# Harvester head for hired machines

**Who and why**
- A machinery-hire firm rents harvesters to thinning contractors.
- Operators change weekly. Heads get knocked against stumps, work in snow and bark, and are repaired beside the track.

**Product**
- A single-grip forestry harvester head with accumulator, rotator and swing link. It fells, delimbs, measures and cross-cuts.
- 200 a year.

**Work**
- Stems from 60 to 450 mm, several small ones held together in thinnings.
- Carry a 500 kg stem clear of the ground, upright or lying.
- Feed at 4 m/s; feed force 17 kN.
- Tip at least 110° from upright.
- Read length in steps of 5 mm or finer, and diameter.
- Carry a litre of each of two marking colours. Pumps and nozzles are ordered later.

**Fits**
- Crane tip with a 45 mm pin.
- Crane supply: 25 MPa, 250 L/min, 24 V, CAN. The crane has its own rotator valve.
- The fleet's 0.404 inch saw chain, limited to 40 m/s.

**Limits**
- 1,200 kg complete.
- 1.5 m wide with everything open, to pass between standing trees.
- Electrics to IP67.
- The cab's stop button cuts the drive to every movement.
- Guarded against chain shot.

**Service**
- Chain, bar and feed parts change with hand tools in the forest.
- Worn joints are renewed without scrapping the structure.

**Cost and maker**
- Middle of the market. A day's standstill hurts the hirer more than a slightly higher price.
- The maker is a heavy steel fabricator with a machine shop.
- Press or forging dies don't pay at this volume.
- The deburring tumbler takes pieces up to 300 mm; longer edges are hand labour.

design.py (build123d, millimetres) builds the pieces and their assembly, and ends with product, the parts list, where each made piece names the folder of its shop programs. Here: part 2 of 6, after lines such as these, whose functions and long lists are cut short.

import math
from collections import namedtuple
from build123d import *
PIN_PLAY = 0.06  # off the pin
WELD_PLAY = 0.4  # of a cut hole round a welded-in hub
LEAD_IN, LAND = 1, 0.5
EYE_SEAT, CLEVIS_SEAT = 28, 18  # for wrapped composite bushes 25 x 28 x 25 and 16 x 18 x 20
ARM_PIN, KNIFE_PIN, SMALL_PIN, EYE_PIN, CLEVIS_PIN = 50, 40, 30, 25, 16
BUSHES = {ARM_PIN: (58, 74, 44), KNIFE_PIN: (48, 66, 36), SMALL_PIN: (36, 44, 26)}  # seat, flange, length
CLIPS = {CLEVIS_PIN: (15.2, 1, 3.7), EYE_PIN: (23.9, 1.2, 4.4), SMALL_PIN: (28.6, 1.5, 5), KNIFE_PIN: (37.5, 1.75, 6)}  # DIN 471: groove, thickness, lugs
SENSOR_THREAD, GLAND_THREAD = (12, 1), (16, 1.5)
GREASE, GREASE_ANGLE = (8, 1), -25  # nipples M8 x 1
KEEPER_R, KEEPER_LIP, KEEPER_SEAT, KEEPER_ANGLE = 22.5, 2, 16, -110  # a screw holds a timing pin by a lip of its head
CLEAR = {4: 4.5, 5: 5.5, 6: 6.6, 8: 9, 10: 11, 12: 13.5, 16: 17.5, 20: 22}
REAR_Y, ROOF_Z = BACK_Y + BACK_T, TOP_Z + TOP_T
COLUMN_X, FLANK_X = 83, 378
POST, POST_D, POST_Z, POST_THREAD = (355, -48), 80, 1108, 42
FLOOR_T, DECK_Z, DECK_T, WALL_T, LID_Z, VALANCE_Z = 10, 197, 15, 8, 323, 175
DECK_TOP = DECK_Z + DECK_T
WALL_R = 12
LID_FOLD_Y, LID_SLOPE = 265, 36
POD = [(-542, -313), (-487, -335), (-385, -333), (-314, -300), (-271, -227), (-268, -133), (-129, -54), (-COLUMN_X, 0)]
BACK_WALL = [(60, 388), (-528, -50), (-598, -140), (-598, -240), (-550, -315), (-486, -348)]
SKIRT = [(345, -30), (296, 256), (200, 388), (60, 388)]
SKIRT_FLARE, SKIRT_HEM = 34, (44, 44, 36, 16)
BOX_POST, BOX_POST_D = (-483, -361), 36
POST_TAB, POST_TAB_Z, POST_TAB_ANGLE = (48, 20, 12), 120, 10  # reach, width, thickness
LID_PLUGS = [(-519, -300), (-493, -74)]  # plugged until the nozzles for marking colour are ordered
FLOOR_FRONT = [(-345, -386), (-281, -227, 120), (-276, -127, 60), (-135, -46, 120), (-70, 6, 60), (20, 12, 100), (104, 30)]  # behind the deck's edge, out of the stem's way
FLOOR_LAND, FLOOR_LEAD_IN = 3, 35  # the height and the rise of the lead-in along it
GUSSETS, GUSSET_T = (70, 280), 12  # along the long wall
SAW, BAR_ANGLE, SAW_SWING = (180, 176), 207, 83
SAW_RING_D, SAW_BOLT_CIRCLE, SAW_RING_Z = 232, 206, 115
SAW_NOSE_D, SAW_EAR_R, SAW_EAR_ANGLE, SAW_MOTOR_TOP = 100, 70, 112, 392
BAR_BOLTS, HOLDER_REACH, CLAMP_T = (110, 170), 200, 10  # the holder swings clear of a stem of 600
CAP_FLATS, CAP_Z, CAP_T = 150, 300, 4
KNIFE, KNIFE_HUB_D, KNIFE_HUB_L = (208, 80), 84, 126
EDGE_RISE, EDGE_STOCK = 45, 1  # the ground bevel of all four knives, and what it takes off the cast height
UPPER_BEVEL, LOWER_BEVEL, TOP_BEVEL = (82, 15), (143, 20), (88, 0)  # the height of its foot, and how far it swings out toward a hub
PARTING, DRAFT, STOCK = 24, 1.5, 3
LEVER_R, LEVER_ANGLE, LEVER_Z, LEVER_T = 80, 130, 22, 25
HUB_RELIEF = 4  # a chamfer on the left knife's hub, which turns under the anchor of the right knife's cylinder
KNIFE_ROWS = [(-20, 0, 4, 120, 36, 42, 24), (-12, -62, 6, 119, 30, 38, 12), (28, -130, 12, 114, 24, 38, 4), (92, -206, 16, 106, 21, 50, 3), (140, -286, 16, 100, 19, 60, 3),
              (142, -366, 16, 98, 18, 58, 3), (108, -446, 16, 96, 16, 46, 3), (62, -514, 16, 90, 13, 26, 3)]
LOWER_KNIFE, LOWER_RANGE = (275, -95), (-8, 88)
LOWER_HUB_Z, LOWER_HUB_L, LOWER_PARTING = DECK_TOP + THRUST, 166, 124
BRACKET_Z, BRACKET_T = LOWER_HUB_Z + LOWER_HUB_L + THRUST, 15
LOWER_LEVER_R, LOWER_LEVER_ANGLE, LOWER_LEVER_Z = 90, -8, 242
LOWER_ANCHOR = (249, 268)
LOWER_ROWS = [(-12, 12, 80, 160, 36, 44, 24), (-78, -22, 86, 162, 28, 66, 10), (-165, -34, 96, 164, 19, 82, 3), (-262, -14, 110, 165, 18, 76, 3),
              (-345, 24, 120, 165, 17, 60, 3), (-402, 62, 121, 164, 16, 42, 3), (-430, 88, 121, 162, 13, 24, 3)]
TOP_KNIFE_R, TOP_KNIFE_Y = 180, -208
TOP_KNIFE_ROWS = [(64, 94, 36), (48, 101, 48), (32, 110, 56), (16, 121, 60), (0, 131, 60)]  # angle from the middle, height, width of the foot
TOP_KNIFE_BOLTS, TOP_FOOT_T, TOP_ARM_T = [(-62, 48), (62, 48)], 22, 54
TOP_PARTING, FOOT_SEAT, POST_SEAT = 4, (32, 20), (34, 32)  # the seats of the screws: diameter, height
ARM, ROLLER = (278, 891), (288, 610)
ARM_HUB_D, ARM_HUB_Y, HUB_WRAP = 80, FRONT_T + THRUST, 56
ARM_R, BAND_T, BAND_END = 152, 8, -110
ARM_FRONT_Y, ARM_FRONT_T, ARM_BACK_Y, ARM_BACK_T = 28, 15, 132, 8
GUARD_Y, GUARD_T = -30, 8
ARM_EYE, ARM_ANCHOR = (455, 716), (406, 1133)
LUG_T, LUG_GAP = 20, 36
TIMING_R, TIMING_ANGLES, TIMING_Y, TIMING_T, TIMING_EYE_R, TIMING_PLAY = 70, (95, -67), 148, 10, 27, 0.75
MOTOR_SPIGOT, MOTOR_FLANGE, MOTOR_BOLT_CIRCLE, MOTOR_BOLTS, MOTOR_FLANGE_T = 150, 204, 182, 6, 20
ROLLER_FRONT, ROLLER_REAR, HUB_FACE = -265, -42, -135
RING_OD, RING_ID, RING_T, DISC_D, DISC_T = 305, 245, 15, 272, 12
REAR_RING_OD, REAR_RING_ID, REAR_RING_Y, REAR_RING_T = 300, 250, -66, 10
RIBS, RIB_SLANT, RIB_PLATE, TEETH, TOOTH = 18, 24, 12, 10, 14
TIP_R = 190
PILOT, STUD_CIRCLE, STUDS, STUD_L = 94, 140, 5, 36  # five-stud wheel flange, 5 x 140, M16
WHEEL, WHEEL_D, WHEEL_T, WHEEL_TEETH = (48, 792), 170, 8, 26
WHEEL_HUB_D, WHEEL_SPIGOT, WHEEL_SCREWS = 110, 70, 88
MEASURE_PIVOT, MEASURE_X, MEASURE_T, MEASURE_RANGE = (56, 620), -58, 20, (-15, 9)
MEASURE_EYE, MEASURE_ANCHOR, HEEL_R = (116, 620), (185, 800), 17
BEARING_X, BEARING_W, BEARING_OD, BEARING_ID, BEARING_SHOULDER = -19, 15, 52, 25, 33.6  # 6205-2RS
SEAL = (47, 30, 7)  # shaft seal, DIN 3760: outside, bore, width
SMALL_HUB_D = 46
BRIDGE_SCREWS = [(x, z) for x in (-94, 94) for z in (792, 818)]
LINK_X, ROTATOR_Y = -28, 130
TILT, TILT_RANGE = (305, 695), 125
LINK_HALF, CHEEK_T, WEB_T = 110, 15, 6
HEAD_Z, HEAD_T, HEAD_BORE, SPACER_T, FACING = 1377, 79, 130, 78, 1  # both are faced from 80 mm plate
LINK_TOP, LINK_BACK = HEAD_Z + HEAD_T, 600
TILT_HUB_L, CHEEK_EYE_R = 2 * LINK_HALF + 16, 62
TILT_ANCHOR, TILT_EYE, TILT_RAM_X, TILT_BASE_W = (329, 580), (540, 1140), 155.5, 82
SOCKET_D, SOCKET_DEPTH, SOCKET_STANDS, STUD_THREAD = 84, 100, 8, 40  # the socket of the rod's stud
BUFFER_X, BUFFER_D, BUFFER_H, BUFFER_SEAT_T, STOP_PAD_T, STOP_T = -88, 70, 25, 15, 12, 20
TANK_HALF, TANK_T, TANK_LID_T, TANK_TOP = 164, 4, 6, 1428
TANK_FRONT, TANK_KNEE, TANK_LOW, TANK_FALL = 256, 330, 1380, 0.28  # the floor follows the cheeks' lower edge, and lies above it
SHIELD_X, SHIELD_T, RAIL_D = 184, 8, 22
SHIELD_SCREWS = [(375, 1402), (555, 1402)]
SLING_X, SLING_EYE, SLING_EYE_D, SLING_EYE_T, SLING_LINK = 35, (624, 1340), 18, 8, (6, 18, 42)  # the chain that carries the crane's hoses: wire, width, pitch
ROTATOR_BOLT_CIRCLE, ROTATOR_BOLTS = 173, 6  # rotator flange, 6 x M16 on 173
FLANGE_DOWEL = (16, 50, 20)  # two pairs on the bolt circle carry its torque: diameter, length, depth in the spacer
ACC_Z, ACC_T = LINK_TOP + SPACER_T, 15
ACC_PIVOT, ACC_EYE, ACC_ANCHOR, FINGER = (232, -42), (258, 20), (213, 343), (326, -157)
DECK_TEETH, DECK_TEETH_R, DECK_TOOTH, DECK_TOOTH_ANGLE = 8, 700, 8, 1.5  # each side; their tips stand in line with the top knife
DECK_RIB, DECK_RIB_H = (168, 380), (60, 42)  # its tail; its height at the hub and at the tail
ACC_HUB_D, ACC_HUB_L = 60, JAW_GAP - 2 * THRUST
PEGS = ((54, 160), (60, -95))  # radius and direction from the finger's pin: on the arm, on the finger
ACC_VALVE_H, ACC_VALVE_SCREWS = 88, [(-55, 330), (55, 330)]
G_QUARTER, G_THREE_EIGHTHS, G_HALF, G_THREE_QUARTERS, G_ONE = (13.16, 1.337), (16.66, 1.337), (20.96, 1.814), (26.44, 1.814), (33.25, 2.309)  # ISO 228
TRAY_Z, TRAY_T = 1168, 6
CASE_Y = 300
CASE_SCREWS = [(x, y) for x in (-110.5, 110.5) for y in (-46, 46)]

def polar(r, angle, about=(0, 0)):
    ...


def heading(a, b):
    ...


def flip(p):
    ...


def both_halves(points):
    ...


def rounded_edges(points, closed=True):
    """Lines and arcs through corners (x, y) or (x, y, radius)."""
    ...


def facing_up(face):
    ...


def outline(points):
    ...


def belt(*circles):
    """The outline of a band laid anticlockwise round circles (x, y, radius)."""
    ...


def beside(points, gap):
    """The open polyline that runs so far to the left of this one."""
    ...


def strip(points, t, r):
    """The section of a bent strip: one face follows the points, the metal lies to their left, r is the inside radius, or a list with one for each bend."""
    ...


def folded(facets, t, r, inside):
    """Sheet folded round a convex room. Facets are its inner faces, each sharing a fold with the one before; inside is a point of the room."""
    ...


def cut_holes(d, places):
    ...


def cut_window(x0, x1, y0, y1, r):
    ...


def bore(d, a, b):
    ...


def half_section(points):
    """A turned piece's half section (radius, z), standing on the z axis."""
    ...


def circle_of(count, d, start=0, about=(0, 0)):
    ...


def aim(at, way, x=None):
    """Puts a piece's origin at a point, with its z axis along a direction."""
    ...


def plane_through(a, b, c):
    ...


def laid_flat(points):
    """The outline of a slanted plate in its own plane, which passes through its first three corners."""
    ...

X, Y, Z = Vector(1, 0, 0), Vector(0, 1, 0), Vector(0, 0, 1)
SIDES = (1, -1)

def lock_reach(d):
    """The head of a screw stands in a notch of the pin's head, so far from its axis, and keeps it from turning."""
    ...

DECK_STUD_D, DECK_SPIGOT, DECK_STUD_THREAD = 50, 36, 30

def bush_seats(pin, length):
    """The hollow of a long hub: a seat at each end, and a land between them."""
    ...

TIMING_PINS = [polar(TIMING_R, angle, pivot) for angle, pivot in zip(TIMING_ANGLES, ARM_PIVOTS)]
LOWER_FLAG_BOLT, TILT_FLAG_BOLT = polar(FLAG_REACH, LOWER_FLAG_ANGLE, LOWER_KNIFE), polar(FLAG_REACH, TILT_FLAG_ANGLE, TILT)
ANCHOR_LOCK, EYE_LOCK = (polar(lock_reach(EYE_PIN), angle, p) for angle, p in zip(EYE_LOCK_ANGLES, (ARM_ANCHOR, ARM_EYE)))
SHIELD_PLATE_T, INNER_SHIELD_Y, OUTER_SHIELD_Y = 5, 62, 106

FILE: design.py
def make_knife_bracket():
    """Carries the top of the lower knife's pin; its hollow front edge beds the stem."""
    with BuildPart() as plate:
        with BuildSketch():
            add(outline([(COLUMN_X, 0), (170, -34, 200), (250, -140, 30), (322, -130, 36), (318, -56, 40), (170, 62, 60), (COLUMN_X, 78)]))
            cut_holes(KNIFE_PIN, [LOWER_KNIFE])
            cut_holes(12, [LOWER_FLAG_BOLT])
        extrude(amount=BRACKET_T)
    return plate.part


BRACKET_WEB_T, BRACKET_KNEE, BRACKET_ANGLE = 8, (130, 8), -40  # web and wall make a closed box between deck and bracket, which slants out to the knife's hub
BRACKET_REACH, BRACKET_WIDTH, BRACKET_REAR_Y, BRACKET_LEDGE = 108, 60, 62, 5  # of the box; the web runs on past the wall, for a fillet weld
BRACKET_VENT = (8, 106, DECK_TOP + 16)  # vents the box for welding, and drains it: diameter, x, z


def along_bracket(reach, behind):
    """A place so far out from the web's knee, and so far behind its face."""
    return polar(behind, BRACKET_ANGLE + 90, polar(reach, BRACKET_ANGLE, BRACKET_KNEE))


def bracket_strip(points):
    with BuildPart() as plate:
        with BuildSketch(Plane.XY.offset(DECK_TOP)):
            add(strip(points, BRACKET_WEB_T, WALL_R))
        extrude(amount=BRACKET_Z - DECK_TOP)
    return plate.part


def make_bracket_web():
    return bracket_strip([(COLUMN_X, BRACKET_KNEE[1]), BRACKET_KNEE, along_bracket(BRACKET_REACH + BRACKET_LEDGE, 0)])


def make_bracket_wall():
    corner = along_bracket(BRACKET_REACH, BRACKET_WIDTH)
    knee = polar((BRACKET_REAR_Y - corner[1]) / math.sin(math.radians(BRACKET_ANGLE)), BRACKET_ANGLE, corner)
    d, x, z = BRACKET_VENT
    with BuildPart() as wall:
        add(bracket_strip([along_bracket(BRACKET_REACH, BRACKET_WEB_T), corner, knee, (COLUMN_X, BRACKET_REAR_Y)]))
        bore(d, (x, BRACKET_REAR_Y - BRACKET_WEB_T, z), (x, BRACKET_REAR_Y, z))
    return wall.part


def make_lower_anchor():
    with BuildPart() as lug:
        with BuildSketch():
            add(belt((*LOWER_ANCHOR, 25), (200, 344, 14)))
            cut_holes(EYE_SEAT, [LOWER_ANCHOR])
        extrude(amount=LEVER_T)
    return lug.part


def make_anchor_foot():
    with BuildPart() as foot:
        with BuildSketch():
            add(outline([(180, 300, 5), (252, 300, 5), (206, 364, 5), (180, 364, 5)]))
        extrude(amount=LOWER_LEVER_Z - DECK_TOP)
    return foot.part


def make_anchor_guard():
    """Stands on the deck's slanted rear edge, outside the lower cylinder's base."""
    with BuildPart() as plate:
        with BuildSketch():
            add(outline([(50, DECK_TOP), (160, DECK_TOP), (160, 268, 10), (120, 312, 20), (86, 312, 20)]))
        extrude(amount=SHIELD_PLATE_T)
    return plate.part


TRAY_SCREWS = [(x, CASE_Y + y) for x, y in CASE_SCREWS]


def make_module_tray():
    with BuildPart() as plate:
        with BuildSketch():
            add(outline(both_halves([(120, REAR_Y), (120, CASE_Y + 58, 12)])))
            cut_holes(CLEAR[4], TRAY_SCREWS)
        extrude(amount=TRAY_T)
    return plate.part


# ---------------------------------------------------------------- saw box

SKIRT_FOOT = beside(SKIRT, -SKIRT_FLARE)
SAW_BOLTS = circle_of(8, SAW_BOLT_CIRCLE, BAR_ANGLE, SAW)[1:]  # none over the bar holder
SAW_EARS = circle_of(2, 2 * SAW_EAR_R, SAW_EAR_ANGLE, SAW)
TANK_WALL, TANK_END_Y = [(59, REAR_Y + 4.5), (160, 317), (160, 386)], 380  # the saw's screws stay outside the tank
TANK_WALL_T, OIL_THREAD = 6, (30, 1.5)
OIL_OUTLET, DECK_HOSE_HOLE = (-130, 10), (-36, 64)


def under_lid(y):
    return LID_Z - max(y - LID_FOLD_Y, 0) * math.tan(math.radians(LID_SLOPE))


LID_NORMAL = Vector(0, *polar(1, 90 - LID_SLOPE))
OIL_CAP = Vector(122, 352, under_lid(352)) + LID_NORMAL * WALL_T  # uppermost when the head lies tilted


def wall_point(y):
    """Where the long wall passes y."""
    (x0, y0), (x1, y1) = BACK_WALL[:2]
    return (x0 + (x1 - x0) * (y - y0) / (y1 - y0), y)


def ground_bevel(foot, rise, height):
    """What a wheel takes off along a level line: the metal lies to its left, and rises from it at an angle."""
    start, left = foot @ 0, Z.cross(foot % 0)
    wedge = Face(Wire.make_polygon([start, start + left * height / math.tan(math.radians(rise)) + Z * height, start + Z * height]))
    return Solid.sweep(wedge, foot)


def floor_bevel_foot():
    """Along the floor's front edge, and on past both its ends."""
    edge = Wire(rounded_edges([polar(60, heading(FLOOR_FRONT[1], FLOOR_FRONT[0]), FLOOR_FRONT[0]), *FLOOR_FRONT[1:-1], polar(20, heading(*FLOOR_FRONT[-2:]), FLOOR_FRONT[-1])], closed=False))
    return Pos(0, 0, FLOOR_LAND) * edge


def make_box_floor(bevelled=True):
    """The head's foot. A butt that is fed down meets only the lead-in on its front edge."""
    back = [(*p, 20) for p in beside(BACK_WALL, -WALL_T - 4)[1:5]]
    bay = [(-10, 90, 20), (66, 226, 80), (116, 306, 30)]  # leaves the screws of the bar and the saw unit free
    with BuildPart() as plate:
        with BuildSketch():
            add(outline([(-486, -394, 25), (*FLOOR_FRONT[0], 40), *FLOOR_FRONT[1:-1], (*FLOOR_FRONT[-1], 12), *bay, (70, 412, 10), *back]))
        extrude(amount=FLOOR_T)
        if bevelled:
            add(ground_bevel(floor_bevel_foot(), FLOOR_LEAD_IN, FLOOR_T), mode=Mode.SUBTRACT)
    return plate.part


def make_box_gusset():
    """Ties the floor to the long wall and the deck, behind the parked bar."""
    with BuildPart() as gusset:
        with BuildSketch():
            add(outline([(0, FLOOR_T), (112, FLOOR_T), (112, 24), (36, 104, 40), (36, DECK_Z), (0, DECK_Z)]))
        extrude(amount=GUSSET_T)
    return gusset.part


def make_box_deck():
    with BuildPart() as plate:
        with BuildSketch():
            add(outline([POD[5], POD[6], POD[7], (COLUMN_X, 0), (190, -62, 200), (250, -158, 40), (345, -158, 50), SKIRT[0], (*SKIRT[1], 20), (*SKIRT[2], 20), SKIRT[3], wall_point(60)]))
            cut_holes(SAW_NOSE_D + 1, [SAW])
            cut_holes(12, SAW_BOLTS + SAW_EARS)
            cut_holes(KNIFE_PIN, [LOWER_KNIFE])
            cut_holes(64, [DECK_HOSE_HOLE])
            cut_holes(G_HALF[0], [OIL_OUTLET])
        extrude(amount=DECK_T)
    return plate.part


def make_box_front():
    with BuildPart() as wall:
        with BuildSketch(Plane.XY.offset(VALANCE_Z)):
            add(strip(POD[::-1], WALL_T, WALL_R))
        extrude(amount=LID_Z - VALANCE_Z)
    return wall.part


def make_box_back():
    """The long wall behind the bar, with its chip windows; it wraps round the bar's nose."""
    along = Vector(*BACK_WALL[1]) - Vector(*BACK_WALL[0])
    face = Plane((*BACK_WALL[0], 0), x_dir=along, z_dir=along.cross(Z))
    fold = math.dist(BACK_WALL[0], wall_point(LID_FOLD_Y - WALL_T))
    with BuildPart() as wall:
        with BuildSketch(Plane.XY.offset(FLOOR_T)):
            add(strip(BACK_WALL[:5][::-1], WALL_T, WALL_R))
        extrude(amount=LID_Z - FLOOR_T)
        with BuildSketch(face):
            add(outline([(-1, under_lid(BACK_WALL[0][1] + WALL_T)), (fold, LID_Z), (-1, LID_Z)]))
            for start, width in ((110, 120), (330, 50), (420, 70), (540, 90)):
                with Locations((start + width / 2, 110)):
                    RectangleRounded(width, 80, 14)
        extrude(amount=2 * WALL_T, both=True, mode=Mode.SUBTRACT)
    return wall.part


def make_box_skirt():
    """Chain-shot guard round the sprocket; its hem lies below the chain all round, and clear of the swung-out bar."""
    def at(k, z):
        f = (DECK_TOP - z) / (DECK_TOP - FLOOR_T)
        return (*(a + (b - a) * f for a, b in zip(SKIRT[k], SKIRT_FOOT[k])), z)
    facets = [[at(k, DECK_TOP), at(k + 1, DECK_TOP), at(k + 1, SKIRT_HEM[k + 1]), at(k, SKIRT_HEM[k])] for k in range(3)]
    with BuildPart() as skirt:
        add(folded(facets, WALL_T, WALL_R, (*SAW, 100)))
        with BuildSketch(plane_through(*facets[1][:3])):
            with Locations((88, 76)):
                SlotOverall(84, 64, rotation=90)
        extrude(amount=2 * WALL_T, both=True, mode=Mode.SUBTRACT)
    return skirt.part


def make_oil_tank_wall():
    def top(p, reach=0):
        return (*p, under_lid(p[1] + reach))
    a, b, c = TANK_WALL
    knee, fold = LID_FOLD_Y - 3, top(b, 4)
    kink = (a[0] + (b[0] - a[0]) * (knee - a[1]) / (b[1] - a[1]), knee)
    facets = [[(*a, DECK_TOP), (*b, DECK_TOP), fold, top(kink), top(a)], [(*b, DECK_TOP), (*c, DECK_TOP), top(c), fold]]
    with BuildPart() as wall:
        add(folded(facets, TANK_WALL_T, 9, (100, 330, 250)))
    return wall.part


def make_tank_end():
    with BuildPart() as plate:
        with BuildSketch():
            left, (right, back) = wall_point(TANK_END_Y + TANK_WALL_T)[0], TANK_WALL[2]
            add(outline([(left, DECK_TOP), (right, DECK_TOP), (right, under_lid(back)), (left, under_lid(back))]))
        extrude(amount=TANK_WALL_T)
    return plate.part


BULKHEAD = [POD[5], wall_point(60)]


def make_tank_bulkhead():
    """Closes the chain-oil tank along the deck's left edge."""
    with BuildPart() as plate:
        with BuildSketch():
            add(outline([(3, DECK_TOP), (math.dist(*BULKHEAD) - 3, DECK_TOP), (math.dist(*BULKHEAD) - 3, LID_Z), (3, LID_Z)]))
        extrude(amount=TANK_WALL_T)
    return plate.part


def make_box_lid():
    """Closes the chain-oil tank; it slopes down behind the column, where the tilt link passes."""
    back, front = beside(BACK_WALL, -WALL_T), beside(POD, -WALL_T)
    fold = [(*wall_point(LID_FOLD_Y), LID_Z), (118, LID_FOLD_Y, LID_Z)]
    fold[0] = (fold[0][0] - 14, *fold[0][1:])
    flat = [fold[1], fold[0], *[(*p, LID_Z) for p in (*back[1:4], (-554, -322), *front[1:7], (-COLUMN_X, -12), (-COLUMN_X, REAR_Y), (68, REAR_Y))]]
    slope = [fold[0], fold[1], *[(x, y, under_lid(y)) for x, y in ((166, 312), (166, 390), (50, 390))]]
    with BuildPart() as lid:
        add(folded([flat, slope], WALL_T, WALL_R, (0, 250, 250)))
        bore(OIL_THREAD[0], OIL_CAP, OIL_CAP - LID_NORMAL * WALL_T)
        for p in LID_PLUGS:
            bore(G_QUARTER[0], (*p, LID_Z), (*p, LID_Z + WALL_T))
    return lid.part


NOSE_GUARD = [(-550, -322), (-502, -348)]


def make_nose_guard():
    length = math.dist(*NOSE_GUARD)
    with BuildPart() as plate:
        with BuildSketch():
            add(outline([(0, FLOOR_T), (length, FLOOR_T), (length, 170), (0, 170)]))
            cut_window(12, length - 12, 70, 140, 10)
        extrude(amount=WALL_T)
    return plate.part


def make_box_post():
    with BuildPart() as post:
        Cylinder(BOX_POST_D / 2, 195, align=(Align.CENTER, Align.CENTER, Align.MIN))
        chamfer(post.edges().filter_by(GeomType.CIRCLE), 4)
    return post.part


def make_post_tab():
    """Keeps twigs from the nose of the parked bar."""
    reach, width, t = POST_TAB
    with BuildPart() as tab:
        with BuildSketch():
            add(outline([(0, -width / 2), (reach, -width / 2, 4), (reach, width / 2, 4), (0, width / 2)]))
            Circle(BOX_POST_D / 2, mode=Mode.SUBTRACT)
        extrude(amount=t)
    return tab.part


CAP_CORNERS = [polar(CAP_FLATS / 2 / math.cos(math.pi / 8), a) for a in (-112.5, -67.5, -22.5, 22.5, 67.5, 112.5)]
CAP_SCREWS = [(0, -30), (0, 30)]


def make_motor_cap_wall():
    with BuildPart() as wall:
        with BuildSketch():
            add(strip(CAP_CORNERS[::-1], CAP_T, 6))
        extrude(amount=SAW_MOTOR_TOP - CAP_Z)
    return wall.part


def make_motor_cap_lid():
    with BuildPart() as lid:
        with BuildSketch():
            RegularPolygon(CAP_FLATS / 2 + CAP_T, 8, major_radius=False, rotation=22.5)
            fillet(vertices(), 10)
            cut_holes(CLEAR[8], CAP_SCREWS)
        extrude(amount=CAP_T)
    return lid.part


def make_bar_clamp():
    with BuildPart() as plate:
        with BuildSketch():
            add(outline([(75, -30, 10), (HOLDER_REACH - 2, -38, 20), (HOLDER_REACH - 2, 38, 20), (75, 30, 10)]))
            cut_holes(CLEAR[12], [(x, 0) for x in BAR_BOLTS])
        extrude(amount=CLAMP_T)
    return plate.part


# ---------------------------------------------------------------- knives

def blade(rows, parting, nose):
    """A knife's blade, lofted along its stem face: a wall with the bevelled edge on top, which sweeps out into a flange. Its ends are drafted, and rounded by nose."""
    spine = Edge.make_spline([Vector(*row[:2]) for row in rows])
    slope, sections, ends = math.tan(math.radians(DRAFT)), [], []
    for k, (x, y, low, high, wall, width, land) in enumerate(rows):
        way = spine.tangent_at(spine.param_at_point((x, y, 0)))
        out = Vector(-way.Y, way.X)
        lean, rim = (high - parting) * slope, parting + 8
        knee = rim + 0.45 * (high - rim)
        corners = [(width - 2, rim), (width, parting), (width - (parting - low) * slope, low), ((parting - low) * slope, low), (0, parting), (lean, high), (lean + land, high), (wall - 2, knee + 0.45 * (high - knee)), (wall - 1, knee)]
        at = [Vector(x, y, z) + out * u for u, z in corners]
        sweep = Edge.make_bezier(at[-1], Vector(x, y, rim + 2) + out * wall, at[0])
        sections.append(Wire([*(Edge.make_line(a, b) for a, b in zip(at, at[1:])), sweep]))
        if k in (0, len(rows) - 1):
            inward, foot, rise = way if k == 0 else -way, Vector(x, y, parting) - out * 15, high - parting + 4
            flank, crown = foot + (Z + inward * slope) * (rise - nose), foot + Z * rise + inward * nose
            corner = Edge.make_tangent_arc(flank, Z + inward * slope, crown)
            scrap = Wire.make_polygon([crown, foot + Z * rise - inward * slope, foot - inward * slope - Z, flank], close=False)
            ends.append(Solid.extrude(Face(Wire([corner, *scrap.edges()])), out * (width + 30)))
    return Solid.make_loft(sections).cut(*ends)


def edge_foot(rows, parting, z, run_out):
    """The level line from which a knife's edge is ground, from its tip to its root. Toward a hub it swings out, and leaves the cast land."""
    spine, points = Edge.make_spline([Vector(*row[:2]) for row in rows]), []
    for x, y, _, high, *_ in rows:
        reach = (high - parting) * math.tan(math.radians(DRAFT)) + (high - EDGE_STOCK - z) / math.tan(math.radians(EDGE_RISE))
        points.append(Vector(x, y, z) + Z.cross(spine.tangent_at(spine.param_at_point((x, y, 0)))) * reach)
    line = Edge.make_spline(points[::-1])
    end = line.param_at_point(points[1]) if run_out else 1
    swing = [run_out * math.sin(math.pi / 2 * max(k - 16, 0) / 4) ** 2 for k in range(21)]
    places = [line @ (end * k / 20) - Z.cross(line % (end * k / 20)) * out for k, out in enumerate(swing)]
    return Edge.make_spline([places[0] - (line % 0) * 20, *places, *([] if run_out else [places[-1] + (line % 1) * 20])])


def grind_edge(rows, parting, bevel, side=1):
    scrap = ground_bevel(edge_foot(rows, parting, *bevel), EDGE_RISE, max(row[3] for row in rows) + 2 - bevel[0])
    add(scrap if side > 0 else scrap.mirror(Plane.YZ), mode=Mode.SUBTRACT)


def drafted_hub(length, parting, stock):
    r, slope = KNIFE_HUB_D / 2, math.tan(math.radians(DRAFT))
    return half_section([(0, -stock), (r - (parting + stock) * slope, -stock), (r, parting), (r - (length + stock - parting) * slope, length + stock), (0, length + stock)])


LEVER_EYE = polar(LEVER_R, LEVER_ANGLE)


def upper_knife_casting(side, stock=0):
    with BuildPart() as knife:
        revolve(drafted_hub(KNIFE_HUB_L, PARTING, stock), Axis.Z)
        add(blade(KNIFE_ROWS, PARTING, 32))
        fillet(knife.edges(Select.NEW), 2)
        with BuildPart(mode=Mode.PRIVATE) as lever:
            with BuildSketch(Plane.XY.offset(PARTING)) as plan:
                add(belt((0, 0, 34), (*LEVER_EYE, 25)))
            extrude(plan.sketch, amount=LEVER_Z + LEVER_T - PARTING, taper=DRAFT)
            extrude(plan.sketch, amount=LEVER_Z - PARTING, taper=DRAFT)
        add(lever.part)
        fillet(knife.edges(Select.NEW), 3)
        if side < 0:
            mirror(about=Plane.YZ, mode=Mode.REPLACE)
    return knife.part


def knife_bore(length):
    r = BUSHES[KNIFE_PIN][0] / 2
    return half_section([(0, 0), (r + LEAD_IN, 0), (r, LEAD_IN), (r, length - LEAD_IN), (r + LEAD_IN, length), (0, length)])


def grease_point(side, length):
    x, y = polar(KNIFE_HUB_D / 2, GREASE_ANGLE)
    return (side * x, y, length / 2)


def make_upper_knife(side):
    eye = (side * LEVER_EYE[0], LEVER_EYE[1])
    with BuildPart() as knife:
        add(upper_knife_casting(side))
        if side < 0:
            chamfer(knife.edges().sort_by(Axis.Z)[-1], HUB_RELIEF)
        grind_edge(KNIFE_ROWS, PARTING, UPPER_BEVEL, side)
        revolve(knife_bore(KNIFE_HUB_L), Axis.Z, mode=Mode.SUBTRACT)
        bore(EYE_SEAT, (*eye, 0), (*eye, KNIFE_HUB_L))
        bore(GREASE[0], (0, 0, KNIFE_HUB_L / 2), grease_point(side, KNIFE_HUB_L))
    return knife.part


def make_right_knife():
    return make_upper_knife(1)


def make_left_knife():
    return make_upper_knife(-1)


def lower_knife_casting(stock=0):
    with BuildPart() as knife:
        revolve(drafted_hub(LOWER_HUB_L, LOWER_PARTING, stock), Axis.Z)
        add(blade(LOWER_ROWS, LOWER_PARTING, 20))
        fillet(knife.edges(Select.NEW), 3)
    return knife.part


def make_lower_knife():
    with BuildPart() as knife:
        add(lower_knife_casting())
        grind_edge(LOWER_ROWS, LOWER_PARTING, LOWER_BEVEL)
        revolve(bush_seats(KNIFE_PIN, LOWER_HUB_L), Axis.Z, mode=Mode.SUBTRACT)
        bore(GREASE[0], (0, 0, LOWER_HUB_L / 2), grease_point(1, LOWER_HUB_L))
    return knife.part


def make_lower_lever():
    seat = KNIFE_HUB_D - 2 * (LOWER_PARTING + LOWER_HUB_Z - LOWER_LEVER_Z - LEVER_T) * math.tan(math.radians(DRAFT))
    with BuildPart() as lever:
        with BuildSketch():
            Circle(56)
            add(belt((0, 0, 26), (LOWER_LEVER_R, 0, 25)))
            cut_holes(round(seat + WELD_PLAY, 1), [(0, 0)])
            cut_holes(EYE_SEAT, [(LOWER_LEVER_R, 0)])
        extrude(amount=LEVER_T)
    return lever.part


def top_knife_rows(stock=0):
    return [(*polar(TOP_KNIFE_R, 90 - side * angle, (0, TOP_KNIFE_Y)), -stock - 1, high, 24, width, 3) for side, part in ((-1, TOP_KNIFE_ROWS), (1, TOP_KNIFE_ROWS[-2::-1])) for angle, high, width in part]


def top_knife_casting(stock=0):
    """The underside is z = 0; the blade is curved round the stem and rises to a point. It is a fixed knife, screwed down at its foot and at the end of its arm."""
    with BuildPart() as knife:
        add(blade(top_knife_rows(stock), TOP_PARTING, 16))
        with BuildSketch(Plane.XY.offset(TOP_PARTING)) as arm:
            add(outline([(60, -26, 5), (150, -88, 10), (250, -76, 200), (POST[0] + 41, POST[1] - 46, 40), (POST[0] + 41, POST[1] + 42, 40), (120, 22, 60), (60, 0, 5)]))
        extrude(arm.sketch, amount=TOP_ARM_T - TOP_PARTING, taper=2 * DRAFT)
        extrude(arm.sketch, amount=-stock - TOP_PARTING - 1, taper=DRAFT)
        with BuildSketch(Plane.XY.offset(TOP_PARTING)) as foot:
            add(outline([(-110, -20, 5), (110, -20, 5), (92, 76, 24), (-92, 76, 24)]))
        extrude(foot.sketch, amount=TOP_FOOT_T - TOP_PARTING, taper=2 * DRAFT)
        extrude(foot.sketch, amount=-stock - TOP_PARTING - 1, taper=DRAFT)
        split(bisect_by=Plane.XY.offset(-stock))
    return knife.part


def make_top_knife():
    with BuildPart() as knife:
        add(top_knife_casting())
        grind_edge(top_knife_rows(), TOP_PARTING, TOP_BEVEL)
        for p in TOP_KNIFE_BOLTS:
            bore(CLEAR[16], (*p, 0), (*p, TOP_FOOT_T))
            bore(FOOT_SEAT[0], (*p, FOOT_SEAT[1]), (*p, TOP_FOOT_T + 20))
        bore(CLEAR[20], (*POST, 0), (*POST, TOP_ARM_T))
        bore(POST_SEAT[0], (*POST, POST_SEAT[1]), (*POST, TOP_ARM_T))
    return knife.part


# ---------------------------------------------------------------- roller arms, drawn in x and z as on the right

BAND_START = heading(ARM, ROLLER) + math.degrees(math.acos((HUB_WRAP - ARM_R) / math.dist(ARM, ROLLER)))  # the normal of the arm's outer flank
WEB_FOOT, ARM_KNEE = (192, 640), (178, 610)


def hub_tangent(p, r):
    """Where a line from p, on the arm's inner side, touches a circle about the hub."""
    return polar(r, heading(ARM, p) - math.degrees(math.acos(r / math.dist(ARM, p))), ARM)


WEB_HEAD = hub_tangent(WEB_FOOT, ARM_HUB_D / 2 + BAND_T)
INNER_WEB = [WEB_FOOT, polar(10, heading(WEB_FOOT, WEB_HEAD), WEB_HEAD)]
MOTOR_SCREWS = circle_of(MOTOR_BOLTS, MOTOR_BOLT_CIRCLE, 30, ROLLER)
FEED_PORTS = [(ROLLER[0] + 34, ROLLER[1] + z) for z in (-16, 16)]


def arm_flank(r, along):
    """A point on the straight outer flank, so far from where it leaves the round end."""
    return polar(along, BAND_START + 90, polar(r, BAND_START, ROLLER))


FLANK_LENGTH = math.dist(polar(HUB_WRAP, BAND_START, ARM), arm_flank(ARM_R, 0)) - 16  # the band stops short of the grease nipple


def arm_outline():
    """Inside the band, and right round the hub."""
    arc = [polar(ARM_R, a, ROLLER) for a in (BAND_END, (BAND_END + BAND_START) / 2, BAND_START)]
    eye = [polar(HUB_WRAP, BAND_START, ARM), polar(HUB_WRAP, 90, ARM), hub_tangent(ARM_KNEE, HUB_WRAP)]
    inner = rounded_edges([eye[2], (*ARM_KNEE, 90), arc[0]], closed=False)
    return facing_up(Face(Wire([Edge.make_three_point_arc(*arc), Edge.make_line(arc[2], eye[0]), Edge.make_three_point_arc(*eye), *inner])))


def make_motor_plate():
    with BuildPart() as plate:
        with BuildSketch():
            add(arm_outline())
            cut_holes(ARM_HUB_D + WELD_PLAY, [ARM])
            cut_holes(MOTOR_SPIGOT, [ROLLER])
            cut_holes(12, MOTOR_SCREWS)
        extrude(amount=ARM_FRONT_T)
    return plate.part


def make_arm_back():
    with BuildPart() as plate:
        with BuildSketch():
            add(arm_outline())
            cut_holes(ARM_HUB_D + WELD_PLAY, [ARM])
            cut_window(ROLLER[0] - 20, ROLLER[0] + 105, ROLLER[1] - 60, ROLLER[1] + 60, 40)
        extrude(amount=ARM_BACK_T)
    return plate.part


BAND_HOLE = (36, 4, 62)  # diameter, direction, distance from the back
BAND_W = ARM_BACK_Y + ARM_BACK_T - ARM_HUB_Y - 1


def make_arm_band(side):
    """The arm's outer flank, rolled round the motor; its lower part reaches forward to the guard."""
    def edge(r):
        arc = [polar(r, a, ROLLER) for a in (BAND_END, (BAND_END + BAND_START) / 2, BAND_START)]
        return [Edge.make_three_point_arc(*arc), Edge.make_line(arc[2], arm_flank(r, FLANK_LENGTH))]
    inner, outer = edge(ARM_R), edge(ARM_R + BAND_T)
    ends = [Edge.make_line(inner[0] @ 0, outer[0] @ 0), Edge.make_line(inner[1] @ 1, outer[1] @ 1)]
    flank = Plane((*arm_flank(ARM_R, 0), 0), x_dir=(*polar(1, BAND_START + 90), 0), z_dir=(*polar(1, BAND_START), 0))
    width = ARM_BACK_Y + ARM_BACK_T - GUARD_Y - GUARD_T
    with BuildPart() as band:
        extrude(facing_up(Face(Wire([*inner, *outer, *ends]))), amount=width)
        with BuildSketch(flank):
            add(outline([(90, width), (125, BAND_W), (FLANK_LENGTH + 1, BAND_W), (FLANK_LENGTH + 1, width)]))
        extrude(amount=2 * BAND_T, both=True, mode=Mode.SUBTRACT)
        bore(BAND_HOLE[0], (*polar(ARM_R - 8, BAND_HOLE[1], ROLLER), BAND_HOLE[2]), (*polar(ARM_R + 20, BAND_HOLE[1], ROLLER), BAND_HOLE[2]))
        if side < 0:
            mirror(about=Plane.YZ, mode=Mode.REPLACE)
    return band.part


def make_right_arm_band():
    return make_arm_band(1)


def make_left_arm_band():
    return make_arm_band(-1)


def make_arm_web():
    with BuildPart() as plate:
        with BuildSketch():
            Rectangle(math.dist(*INNER_WEB), ARM_BACK_Y - ARM_FRONT_Y - ARM_FRONT_T, align=Align.MIN)
        extrude(amount=BAND_T)
    return plate.part


def make_arm_guard():
    """Keeps bark and twigs from between roller and arm."""
    with BuildPart() as plate:
        with BuildSketch():
            add(outline([(205, 690), (210, 800, 10), (298, 826), (304, 846), (412, 916, 26), (476, 705, 40), (466, 560, 100), (380, 452, 100), (262, 446, 10), (270, 510), ROLLER]))
            cut_holes(MOTOR_FLANGE + 10, [ROLLER])
        extrude(amount=GUARD_T)
    return plate.part


def make_eye_lug():
    with BuildPart() as lug:
        with BuildSketch():
            add(outline([arm_flank(ARM_R + BAND_T, 0), (*polar(36, BAND_START - 42, ARM_EYE), 24), (*polar(36, BAND_START + 45, ARM_EYE), 24), arm_flank(ARM_R + BAND_T, 62)]))
            cut_holes(EYE_PIN, [ARM_EYE])
            cut_holes(8, [EYE_LOCK])
        extrude(amount=LUG_T)
    return lug.part


KEEPER_HOLE = polar(KEEPER_R, KEEPER_ANGLE, (TIMING_R, 0))


def make_timing_lever():
    """Two on each arm's hub make a fork for the link."""
    with BuildPart() as lever:
        with BuildSketch():
            add(belt((0, 0, 54), (TIMING_R, 0, TIMING_EYE_R)))
            cut_holes(ARM_HUB_D + WELD_PLAY, [(0, 0)])
            cut_holes(EYE_PIN, [(TIMING_R, 0)])
            cut_holes(8, [KEEPER_HOLE])
        extrude(amount=TIMING_T)
    return lever.part


def make_timing_link():
    length = math.dist(*TIMING_PINS)
    with BuildPart() as link:
        with BuildSketch():
            Rectangle(length, 36)
            with Locations(*[(side * length / 2, 0) for side in SIDES]):
                Circle(TIMING_EYE_R)
            fillet([v for v in vertices() if abs(v.Y) > 1], 16)
            cut_holes(EYE_SEAT, [(side * length / 2, 0) for side in SIDES])
        extrude(amount=LEVER_T)
    return link.part


# ---------------------------------------------------------------- rollers: z runs forward from the hub's face

RING_Z = HUB_FACE - ROLLER_FRONT - RING_T
REAR_RING_Z = HUB_FACE - REAR_RING_Y - REAR_RING_T


def make_roller_ring():
    with BuildPart() as ring:
        with BuildSketch():
            Circle(RING_OD / 2)
            Circle(RING_ID / 2, mode=Mode.SUBTRACT)
        extrude(amount=RING_T)
    return ring.part


def make_roller_rear_ring():
    with BuildPart() as ring:
        with BuildSketch():
            Circle(REAR_RING_OD / 2)
            Circle(REAR_RING_ID / 2, mode=Mode.SUBTRACT)
        extrude(amount=REAR_RING_T)
    return ring.part


def make_roller_disc():
    """Both faces stay bare where the hub and the nuts bear."""
    with BuildPart() as disc:
        with BuildSketch():
            Circle(DISC_D / 2)
            cut_holes(PILOT, [(0, 0)])
            cut_holes(CLEAR[16], circle_of(STUDS, STUD_CIRCLE, 18))
        extrude(amount=DISC_T)
    return disc.part

def make_roller_rib():
    """x runs forward along the slanted rib from the disc's middle, y is the height over the roller's axis."""
    sin, cos = math.sin(math.radians(RIB_SLANT)), math.cos(math.radians(RIB_SLANT))
    nose, tail = (RING_Z - DISC_T / 2 - RIB_PLATE / 2 * sin) / cos, (HUB_FACE - ROLLER_REAR - DISC_T / 2) / cos + 3

    def height(r, x):
        return math.sqrt(r * r - (x * sin) ** 2)

    def tip(x):
        return TIP_R - 24 * max(x / nose + 0.25, 0) ** 2 / 1.25 ** 2

    pitch, teeth = (nose - tail) / TEETH, []
    for k in range(TEETH):
        x = nose - (k + 0.5) * pitch
        teeth += [(x + pitch / 2, height(tip(x + pitch / 2) - TOOTH, x + pitch / 2), 2 if k else 0), (x, height(tip(x) + 1, x), 1.5)]
    ring = REAR_RING_Z + REAR_RING_T - DISC_T / 2
    seat = (ring + RIB_PLATE / 2 * sin) / cos
    ledge = math.sqrt((REAR_RING_OD / 2) ** 2 - ((ring * sin + RIB_PLATE / 2) / cos) ** 2)
    with BuildPart() as rib:
        with BuildSketch(Plane.XY.offset(-RIB_PLATE / 2)):
            add(outline([*teeth, (tail, height(TIP_R - TOOTH, tail)), (tail, ledge), (seat + 6, ledge), (-16, DISC_D / 2), (24, DISC_D / 2, 40), (nose, height(RING_ID / 2 + 3, nose))]))
        extrude(amount=RIB_PLATE)
    return rib.part


# ---------------------------------------------------------------- measuring unit

LENGTH_SENSOR = polar(43, -10, WHEEL)
AXLE_SEAT = 32


def make_measuring_arm():
    """The cylinder pulls on its heel; its neck is cranked round the sill of the spine's window."""
    (y, z), (v, w) = MEASURE_PIVOT, WHEEL
    with BuildPart() as arm:
        with BuildSketch():
            add(belt((y, z, 33), (*MEASURE_EYE, HEEL_R)))
            add(outline([(y - 24, z + 10), (y + 26, z + 10), (y + 38, 700, 60), (v + 58, w - 30, 40), (v + 58, w + 34, 36), (v - 34, w + 34, 32), (v - 34, w - 30, 40), (y - 6, 700, 40)]))
            cut_holes(SMALL_HUB_D + WELD_PLAY, [MEASURE_PIVOT])
            cut_holes(AXLE_SEAT, [WHEEL])
            cut_holes(CLEVIS_SEAT, [MEASURE_EYE])
            cut_holes(SENSOR_THREAD[0], [LENGTH_SENSOR])
        extrude(amount=MEASURE_T)
    return arm.part


def make_wheel_axle():
    """z is the product's x."""
    face, end, r = MEASURE_X + MEASURE_T, BEARING_X + 2 * BEARING_W, BEARING_ID / 2 + 0.005
    groove, thick, _ = CLIPS[BEARING_ID]
    with BuildPart() as axle:
        revolve(half_section([(0, MEASURE_X), (AXLE_SEAT / 2 - 2, MEASURE_X), (AXLE_SEAT / 2 - PIN_PLAY / 2, MEASURE_X + 2), (AXLE_SEAT / 2 - PIN_PLAY / 2, face), (18, face), (18, face + 3), (SEAL[1] / 2, face + 3), (SEAL[1] / 2, BEARING_X - LEAD_IN), (SEAL[1] / 2 - 0.5, BEARING_X), (r, BEARING_X), (r, end),
                              (groove / 2, end), (groove / 2, end + thick + 0.1), (r, end + thick + 0.1), (r, end + 3), (r - LEAD_IN, end + 4), (0, end + 4)]), Axis.Z)
    return axle.part


WHEEL_BACK, WHEEL_DOME = BEARING_X - SEAL[2] - 2, 26
WHEEL_BOLTS = circle_of(4, WHEEL_SCREWS, 45)


def make_wheel_hub():
    end, r = BEARING_X + 2 * BEARING_W - 0.5, BEARING_OD / 2 - 0.01  # N7: the outer rings turn
    with BuildPart() as hub:
        revolve(half_section([(SEAL[0] / 2, WHEEL_BACK), (WHEEL_HUB_D / 2 - 3, WHEEL_BACK), (WHEEL_HUB_D / 2, WHEEL_BACK + 3), (WHEEL_HUB_D / 2, -WHEEL_T / 2), ((WHEEL_SPIGOT - 0.2) / 2, -WHEEL_T / 2), ((WHEEL_SPIGOT - 0.2) / 2, end - LEAD_IN),
                              (WHEEL_SPIGOT / 2 - LEAD_IN, end), (r + LEAD_IN, end), (r, end - LEAD_IN), (r, BEARING_X), (SEAL[0] / 2, BEARING_X)]), Axis.Z)
        with Locations(*[(*p, -WHEEL_T / 2) for p in WHEEL_BOLTS]):
            Hole(3)
    return hub.part


def make_wheel_disc():
    with BuildPart() as disc:
        with BuildSketch(Plane.XY.offset(-WHEEL_T / 2)):
            add(outline([(*polar(WHEEL_D / 2 + 1 - 13 * (k % 2), 180 * k / WHEEL_TEETH), 2 if k % 2 else 1) for k in range(2 * WHEEL_TEETH)]))
            cut_holes(WHEEL_SPIGOT, [(0, 0)])
            cut_holes(CLEAR[6], WHEEL_BOLTS)
        extrude(amount=WHEEL_T)
    return disc.part


WHEEL_SCREW_SEAT, WHEEL_SCREW_ROOM = 13, 11


def make_wheel_cap():
    end = BEARING_X + 2 * BEARING_W
    with BuildPart() as cap:
        revolve(half_section([(WHEEL_SPIGOT / 2, WHEEL_T / 2), (WHEEL_HUB_D / 2, WHEEL_T / 2), (WHEEL_HUB_D / 2, 16), (WHEEL_HUB_D / 2 - 20, WHEEL_DOME), (0, WHEEL_DOME), (0, end + 7), (23, end + 7), (23, end), (WHEEL_SPIGOT / 2, end)]), Axis.Z)
        for p in WHEEL_BOLTS:
            bore(CLEAR[6], (*p, 0), (*p, WHEEL_DOME))
            bore(WHEEL_SCREW_ROOM, (*p, WHEEL_SCREW_SEAT), (*p, WHEEL_DOME))
    return cap.part


MEASURE_RAM_X, BRIDGE_T = MEASURE_X + MEASURE_T / 2, 8


def make_spring_bridge():
    with BuildPart() as plate:
        with BuildSketch():
            add(outline(both_halves([(72, 754, 10), (108, 780, 10), (108, 832, 10)])))
            cut_holes(CLEAR[8], BRIDGE_SCREWS)
        extrude(amount=BRIDGE_T)
    return plate.part


def make_bridge_lug():
    """Reaches through the back plate, for the base of the measuring cylinder."""
    y, z = MEASURE_ANCHOR
    with BuildPart() as lug:
        with BuildSketch():
            add(outline([(REAR_Y, z + 30), (y - HEEL_R, z + HEEL_R - 1, HEEL_R - 1), (y - HEEL_R, z - HEEL_R, HEEL_R - 1), (REAR_Y, z - 22)]))
            cut_holes(CLEVIS_SEAT, [MEASURE_ANCHOR])
        extrude(amount=MEASURE_T)
    return lug.part


# ---------------------------------------------------------------- tilt link: x is measured from the link's middle

ROTATOR_SCREWS = circle_of(ROTATOR_BOLTS, ROTATOR_BOLT_CIRCLE, 30, (0, ROTATOR_Y))
FLANGE_DOWELS = circle_of(2, ROTATOR_BOLT_CIRCLE, 0, (0, ROTATOR_Y))
CHEEK_FRONT, HEAD_TAIL = 250, 310
HEAD_NOTCH = CHEEK_FRONT - 1.5  # a root gap before each cheek, as the torch leaves the notch's corner round
LINK_REAR_EDGE = [(LINK_BACK, LINK_TOP), (LINK_BACK, 945), (520, 822), (358, 682)]
LINK_FRONT_EDGE = [(276, 740), (478, 960), (478, 1262), (440, 1318), (CHEEK_FRONT, HEAD_Z - 6)]
LINK_BEND, WEB_INSET = 30, 8
LINK_KNEE = 300  # the cylinder's push opens the link at its knee, so the front web is rolled there, and the cheeks sweep with it
LINK_FRONT_BENDS = [LINK_KNEE, LINK_BEND, LINK_BEND]


def make_link_head(stock=0):
    """Its top is faced after welding, and stays bare, as do the faces of spacer and deck under the rotator's flange."""
    with BuildPart() as head:
        with BuildSketch():
            with Locations((0, ROTATOR_Y)):
                Circle(LINK_HALF)
            add(outline(both_halves([(LINK_HALF, ROTATOR_Y), (LINK_HALF, HEAD_NOTCH), (LINK_HALF - CHEEK_T, HEAD_NOTCH), (LINK_HALF - CHEEK_T, HEAD_TAIL)])))
            cut_holes(HEAD_BORE, [(0, ROTATOR_Y)])
            cut_holes(CLEAR[16], ROTATOR_SCREWS)
            cut_holes(FLANGE_DOWEL[0], FLANGE_DOWELS)
        extrude(amount=HEAD_T + stock)
    return head.part


def make_link_cheek():
    rear, front = [(*p, LINK_BEND + WEB_INSET + WEB_T) for p in LINK_REAR_EDGE[1:3]], [(*p, r - WEB_INSET) for p, r in zip(LINK_FRONT_EDGE[1:4], LINK_FRONT_BENDS)]
    with BuildPart() as cheek:
        with BuildSketch():
            add(outline([(CHEEK_FRONT, LINK_TOP), (*LINK_REAR_EDGE[0], 20), *rear, LINK_REAR_EDGE[3], TILT, LINK_FRONT_EDGE[0], *front, LINK_FRONT_EDGE[4]]))
            with Locations(TILT):
                Circle(CHEEK_EYE_R)
            cut_holes(ARM_HUB_D + WELD_PLAY, [TILT])
            cut_holes(SOCKET_D + WELD_PLAY, [TILT_EYE])
        extrude(amount=CHEEK_T)
    return cheek.part


LINK_LID_Z = LINK_TOP - WEB_INSET - WEB_T
WEB_W = 2 * (LINK_HALF - CHEEK_T)
LINK_FRONT_FOOT = (296, 762)


def make_link_back():
    path = beside([(LINK_BACK, LINK_LID_Z), *LINK_REAR_EDGE[1:]], -WEB_INSET - WEB_T)
    with BuildPart() as web:
        with BuildSketch():
            add(strip(path, WEB_T, LINK_BEND))
        extrude(amount=WEB_W)
    return web.part


def make_link_front():
    path = beside([LINK_FRONT_FOOT, *LINK_FRONT_EDGE[1:4], (HEAD_TAIL + 10, 1350)], -WEB_INSET - WEB_T)
    with BuildPart() as web:
        with BuildSketch():
            add(strip(path, WEB_T, LINK_FRONT_BENDS))
        extrude(amount=WEB_W)
    return web.part


def make_link_lid():
    with BuildPart() as lid:
        with BuildSketch():
            add(outline(both_halves([(WEB_W / 2, HEAD_TAIL), (WEB_W / 2, LINK_BACK - WEB_INSET)])))
        extrude(amount=WEB_T)
    return lid.part


def make_sling_eye():
    (y, z), back, r = SLING_EYE, LINK_BACK - WEB_INSET, SLING_EYE_D / 2 + 9
    with BuildPart() as eye:
        with BuildSketch():
            add(outline([(back, z - 1.5 * r), (y + r, z - r + 2, r - 2), (y + r, z + r - 2, r - 2), (back, z + 1.5 * r)]))
            cut_holes(SLING_EYE_D, [SLING_EYE])
        extrude(amount=SLING_EYE_T)
    return eye.part


def on_web(a, b, along, side):
    """A place on a web of the link, under the cheeks' edge from a to b; its z axis stands off the web."""
    way = heading(a, b)
    return aim((BUFFER_X, *polar(-WEB_INSET, way + 90 * side, polar(along, way, a))), (0, *polar(1, way + 90 * side)), X)


# A buffer lands on the frame at each end of the tilt, before the cylinder's cushion ends
BUFFER_SEATS = [on_web(LINK_FRONT_FOOT, LINK_FRONT_EDGE[1], 105, 1), on_web(LINK_REAR_EDGE[3], LINK_REAR_EDGE[2], 168, -1)]
TILTED = Pos(0, *TILT) * Rot(-TILT_RANGE, 0, 0) * Pos(0, -TILT[0], -TILT[1])
STOP_PADS = [turn * seat * Pos(0, 0, BUFFER_SEAT_T + BUFFER_H) for turn, seat in zip((Location(), TILTED), BUFFER_SEATS)]


def make_buffer_seat():
    with BuildPart() as seat:
        with BuildSketch():
            with Locations((LINK_X - BUFFER_X, 0)):
                Rectangle(WEB_W, BUFFER_D)
            cut_holes(12, [(0, 0)])
        extrude(amount=BUFFER_SEAT_T)
    return seat.part


def make_stop_pad():
    with BuildPart() as pad:
        with BuildSketch():
            Circle(BUFFER_D / 2)
        extrude(amount=STOP_PAD_T)
    return pad.part


def make_tilt_stop(pad, foot):
    """Carries a pad on the back plate; foot gives its other corners, from the bottom up."""
    under = sorted((tuple((pad * Pos(0, side * (BUFFER_D / 2 - 2), STOP_PAD_T)).position)[1:] for side in SIDES), key=lambda p: -p[1])
    with BuildPart() as stop:
        with BuildSketch():
            add(outline([*foot, *under]))
        extrude(amount=STOP_T)
    return stop.part


def make_upright_stop():
    return make_tilt_stop(STOP_PADS[0], [(REAR_Y, 838), (REAR_Y, 950), (246, 926, 30)])


def make_tilted_stop():
    return make_tilt_stop(STOP_PADS[1], [(REAR_Y, 456), (REAR_Y, 524)])


TANK_PLAN = [(LINK_HALF, TANK_FRONT), (TANK_HALF, TANK_KNEE), (TANK_HALF, LINK_BACK - 14), (LINK_HALF, LINK_BACK - 14)]


def tank_low(p, gap=0):
    return (*p, TANK_LOW + gap - (p[1] - TANK_FRONT) * TANK_FALL)


TANK_FLOOR = [tank_low(p) for p in TANK_PLAN[::-1]]
FILLER, FILLER_THREAD = ((LINK_HALF + TANK_HALF) / 2 + 2, 540), (30, 1.5)
TANK_OUTLET = (27, 24)  # in the floor's own plane, at its low end


def make_tank_wall(side):
    """A saddle tank for marking colour, on each cheek; its outlet is plugged until the pumps and nozzles are ordered."""
    facets = [[tank_low(a, 0.5), tank_low(b, 0.5), (*b, TANK_TOP), (*a, TANK_TOP)] for a, b in zip(TANK_PLAN, TANK_PLAN[1:])]
    with BuildPart() as wall:
        add(folded(facets, TANK_T, 6, (130, 450, 1380)))
        if side < 0:
            mirror(about=Plane.YZ, mode=Mode.REPLACE)
    return wall.part


def make_right_tank_wall():
    return make_tank_wall(1)


def make_left_tank_wall():
    return make_tank_wall(-1)


def make_tank_lid():
    with BuildPart() as lid:
        with BuildSketch():
            rim = beside(TANK_PLAN, -TANK_T)
            add(outline([(LINK_HALF, TANK_FRONT - 6), (*rim[1], 10), (*rim[2], 10), rim[3]]))
            cut_holes(FILLER_THREAD[0], [FILLER])
        extrude(amount=TANK_LID_T)
    return lid.part


def make_tank_floor():
    with BuildPart() as floor:
        with BuildSketch():
            add(laid_flat(TANK_FLOOR))
            cut_holes(G_QUARTER[0], [TANK_OUTLET])
        extrude(amount=TANK_LID_T)
    return floor.part


RAIL = [(322, 1416), (445, 1490), (600, 1490)]
RAIL_BEND = 55


def make_tank_shield():
    top = beside(RAIL, -RAIL_D / 2)
    with BuildPart() as plate:
        with BuildSketch():
            add(outline([top[0], (*top[1], RAIL_BEND - RAIL_D / 2), (590, top[2][1]), (586, 1330, 20), (545, 1296, 20), (332, 1384, 8)]))
            add(outline([(385, 1428, 5), (450, 1436, 5), (446, 1466, 5)]), mode=Mode.SUBTRACT)
            add(outline([(490, 1466, 5), (522, 1424, 5), (556, 1466, 5)]), mode=Mode.SUBTRACT)
            cut_holes(CLEAR[12], SHIELD_SCREWS)
        extrude(amount=SHIELD_T)
    return plate.part


def make_shield_rail():
    path = Wire(rounded_edges([RAIL[0], (*RAIL[1], RAIL_BEND), RAIL[2]], closed=False))
    with BuildPart() as rail:
        with BuildSketch(Plane(path @ 0, z_dir=path % 0)):
            Circle(RAIL_D / 2)
        sweep(path=path)
    return rail.part


# ---------------------------------------------------------------- accumulator, drawn as on the right

DECK_VALVE_SCREWS = [(LINK_X + x, y) for x, y in ACC_VALVE_SCREWS]
JAW_ANGLE = heading(FINGER, ACC_PIVOT)
JAW_LOCKS = [(ACC_PIVOT, -20), (FINGER, 85), (ACC_EYE, -50)]  # each pin, and the direction of its locking screw
JAW_LOCK_SCREWS = [polar(lock_reach(SMALL_PIN), angle, p) for p, angle in JAW_LOCKS]
PEG_PLACES = [polar(r, angle, FINGER) for r, angle in PEGS]


def make_accumulator_spacer(stock=0):
    with BuildPart() as spacer:
        with BuildSketch(Plane.XY.offset(-stock)):
            with Locations((0, ROTATOR_Y)):
                Circle(LINK_HALF - 3)
            add(outline(both_halves([(LINK_HALF - 3, ROTATOR_Y), (LINK_HALF - 3, CHEEK_FRONT, 50)])))
            cut_holes(HEAD_BORE, [(0, ROTATOR_Y)])
            cut_holes(CLEAR[16], ROTATOR_SCREWS)
            cut_holes(FLANGE_DOWEL[0], FLANGE_DOWELS)
        extrude(amount=SPACER_T + 2 * stock)
    return spacer.part


def make_accumulator_deck():
    """Its hollow front edge is toothed, to grip the stems."""
    centre = (0, TOP_KNIFE_Y + TOP_KNIFE_R - DECK_TEETH_R)
    teeth = [(*polar(DECK_TEETH_R + DECK_TOOTH * (k % 2 == 0), 90 - DECK_TOOTH_ANGLE * k / 2, centre), 1.5) for k in range(2 * DECK_TEETH + 1)]
    neck = polar(42, heading(ACC_PIVOT, ACC_EYE), ACC_PIVOT)  # the flank blends into the hub's ring, round the open jaw's eye
    half = [(0, *teeth[0][1:]), *teeth[1:], (ACC_PIVOT[0] - 40, ACC_PIVOT[1] - 2), ACC_PIVOT, neck, (*polar(17, heading(ACC_PIVOT, ACC_EYE) + 90, neck), 24), (233, 80, 40), (250, 360, 40), (194, 411, 40), (120, 480, 30)]
    with BuildPart() as deck:
        with BuildSketch():
            add(outline(both_halves(half)))
            with Locations(ACC_PIVOT, flip(ACC_PIVOT)):
                Circle(42)
            cut_holes(ACC_HUB_D + WELD_PLAY, [ACC_PIVOT, flip(ACC_PIVOT)])
            cut_holes(DECK_SPIGOT, [ACC_ANCHOR, flip(ACC_ANCHOR)])
            cut_holes(HEAD_BORE, [(LINK_X, ROTATOR_Y)])
            cut_holes(CLEAR[16], [(LINK_X + x, y) for x, y in ROTATOR_SCREWS])
            cut_holes(FLANGE_DOWEL[0], [(LINK_X + x, y) for x, y in FLANGE_DOWELS])
            cut_holes(10, DECK_VALVE_SCREWS)
            cut_window(LINK_X - 90, LINK_X - 10, 262, 308, 20)  # hoses of the lower cylinder
        extrude(amount=ACC_T)
    return deck.part


def make_deck_rib():
    """Stands beside a cylinder, from the jaw's hub to behind its stud, and takes its push out of the deck."""
    start, end = ACC_HUB_D / 2, math.dist(ACC_PIVOT, DECK_RIB)
    with BuildPart() as rib:
        with BuildSketch():
            add(outline([(start, 0), (end, 0), (end, 10), (end - 36, DECK_RIB_H[1], 20), (start, DECK_RIB_H[0])]))
        extrude(amount=ACC_T)
    return rib.part
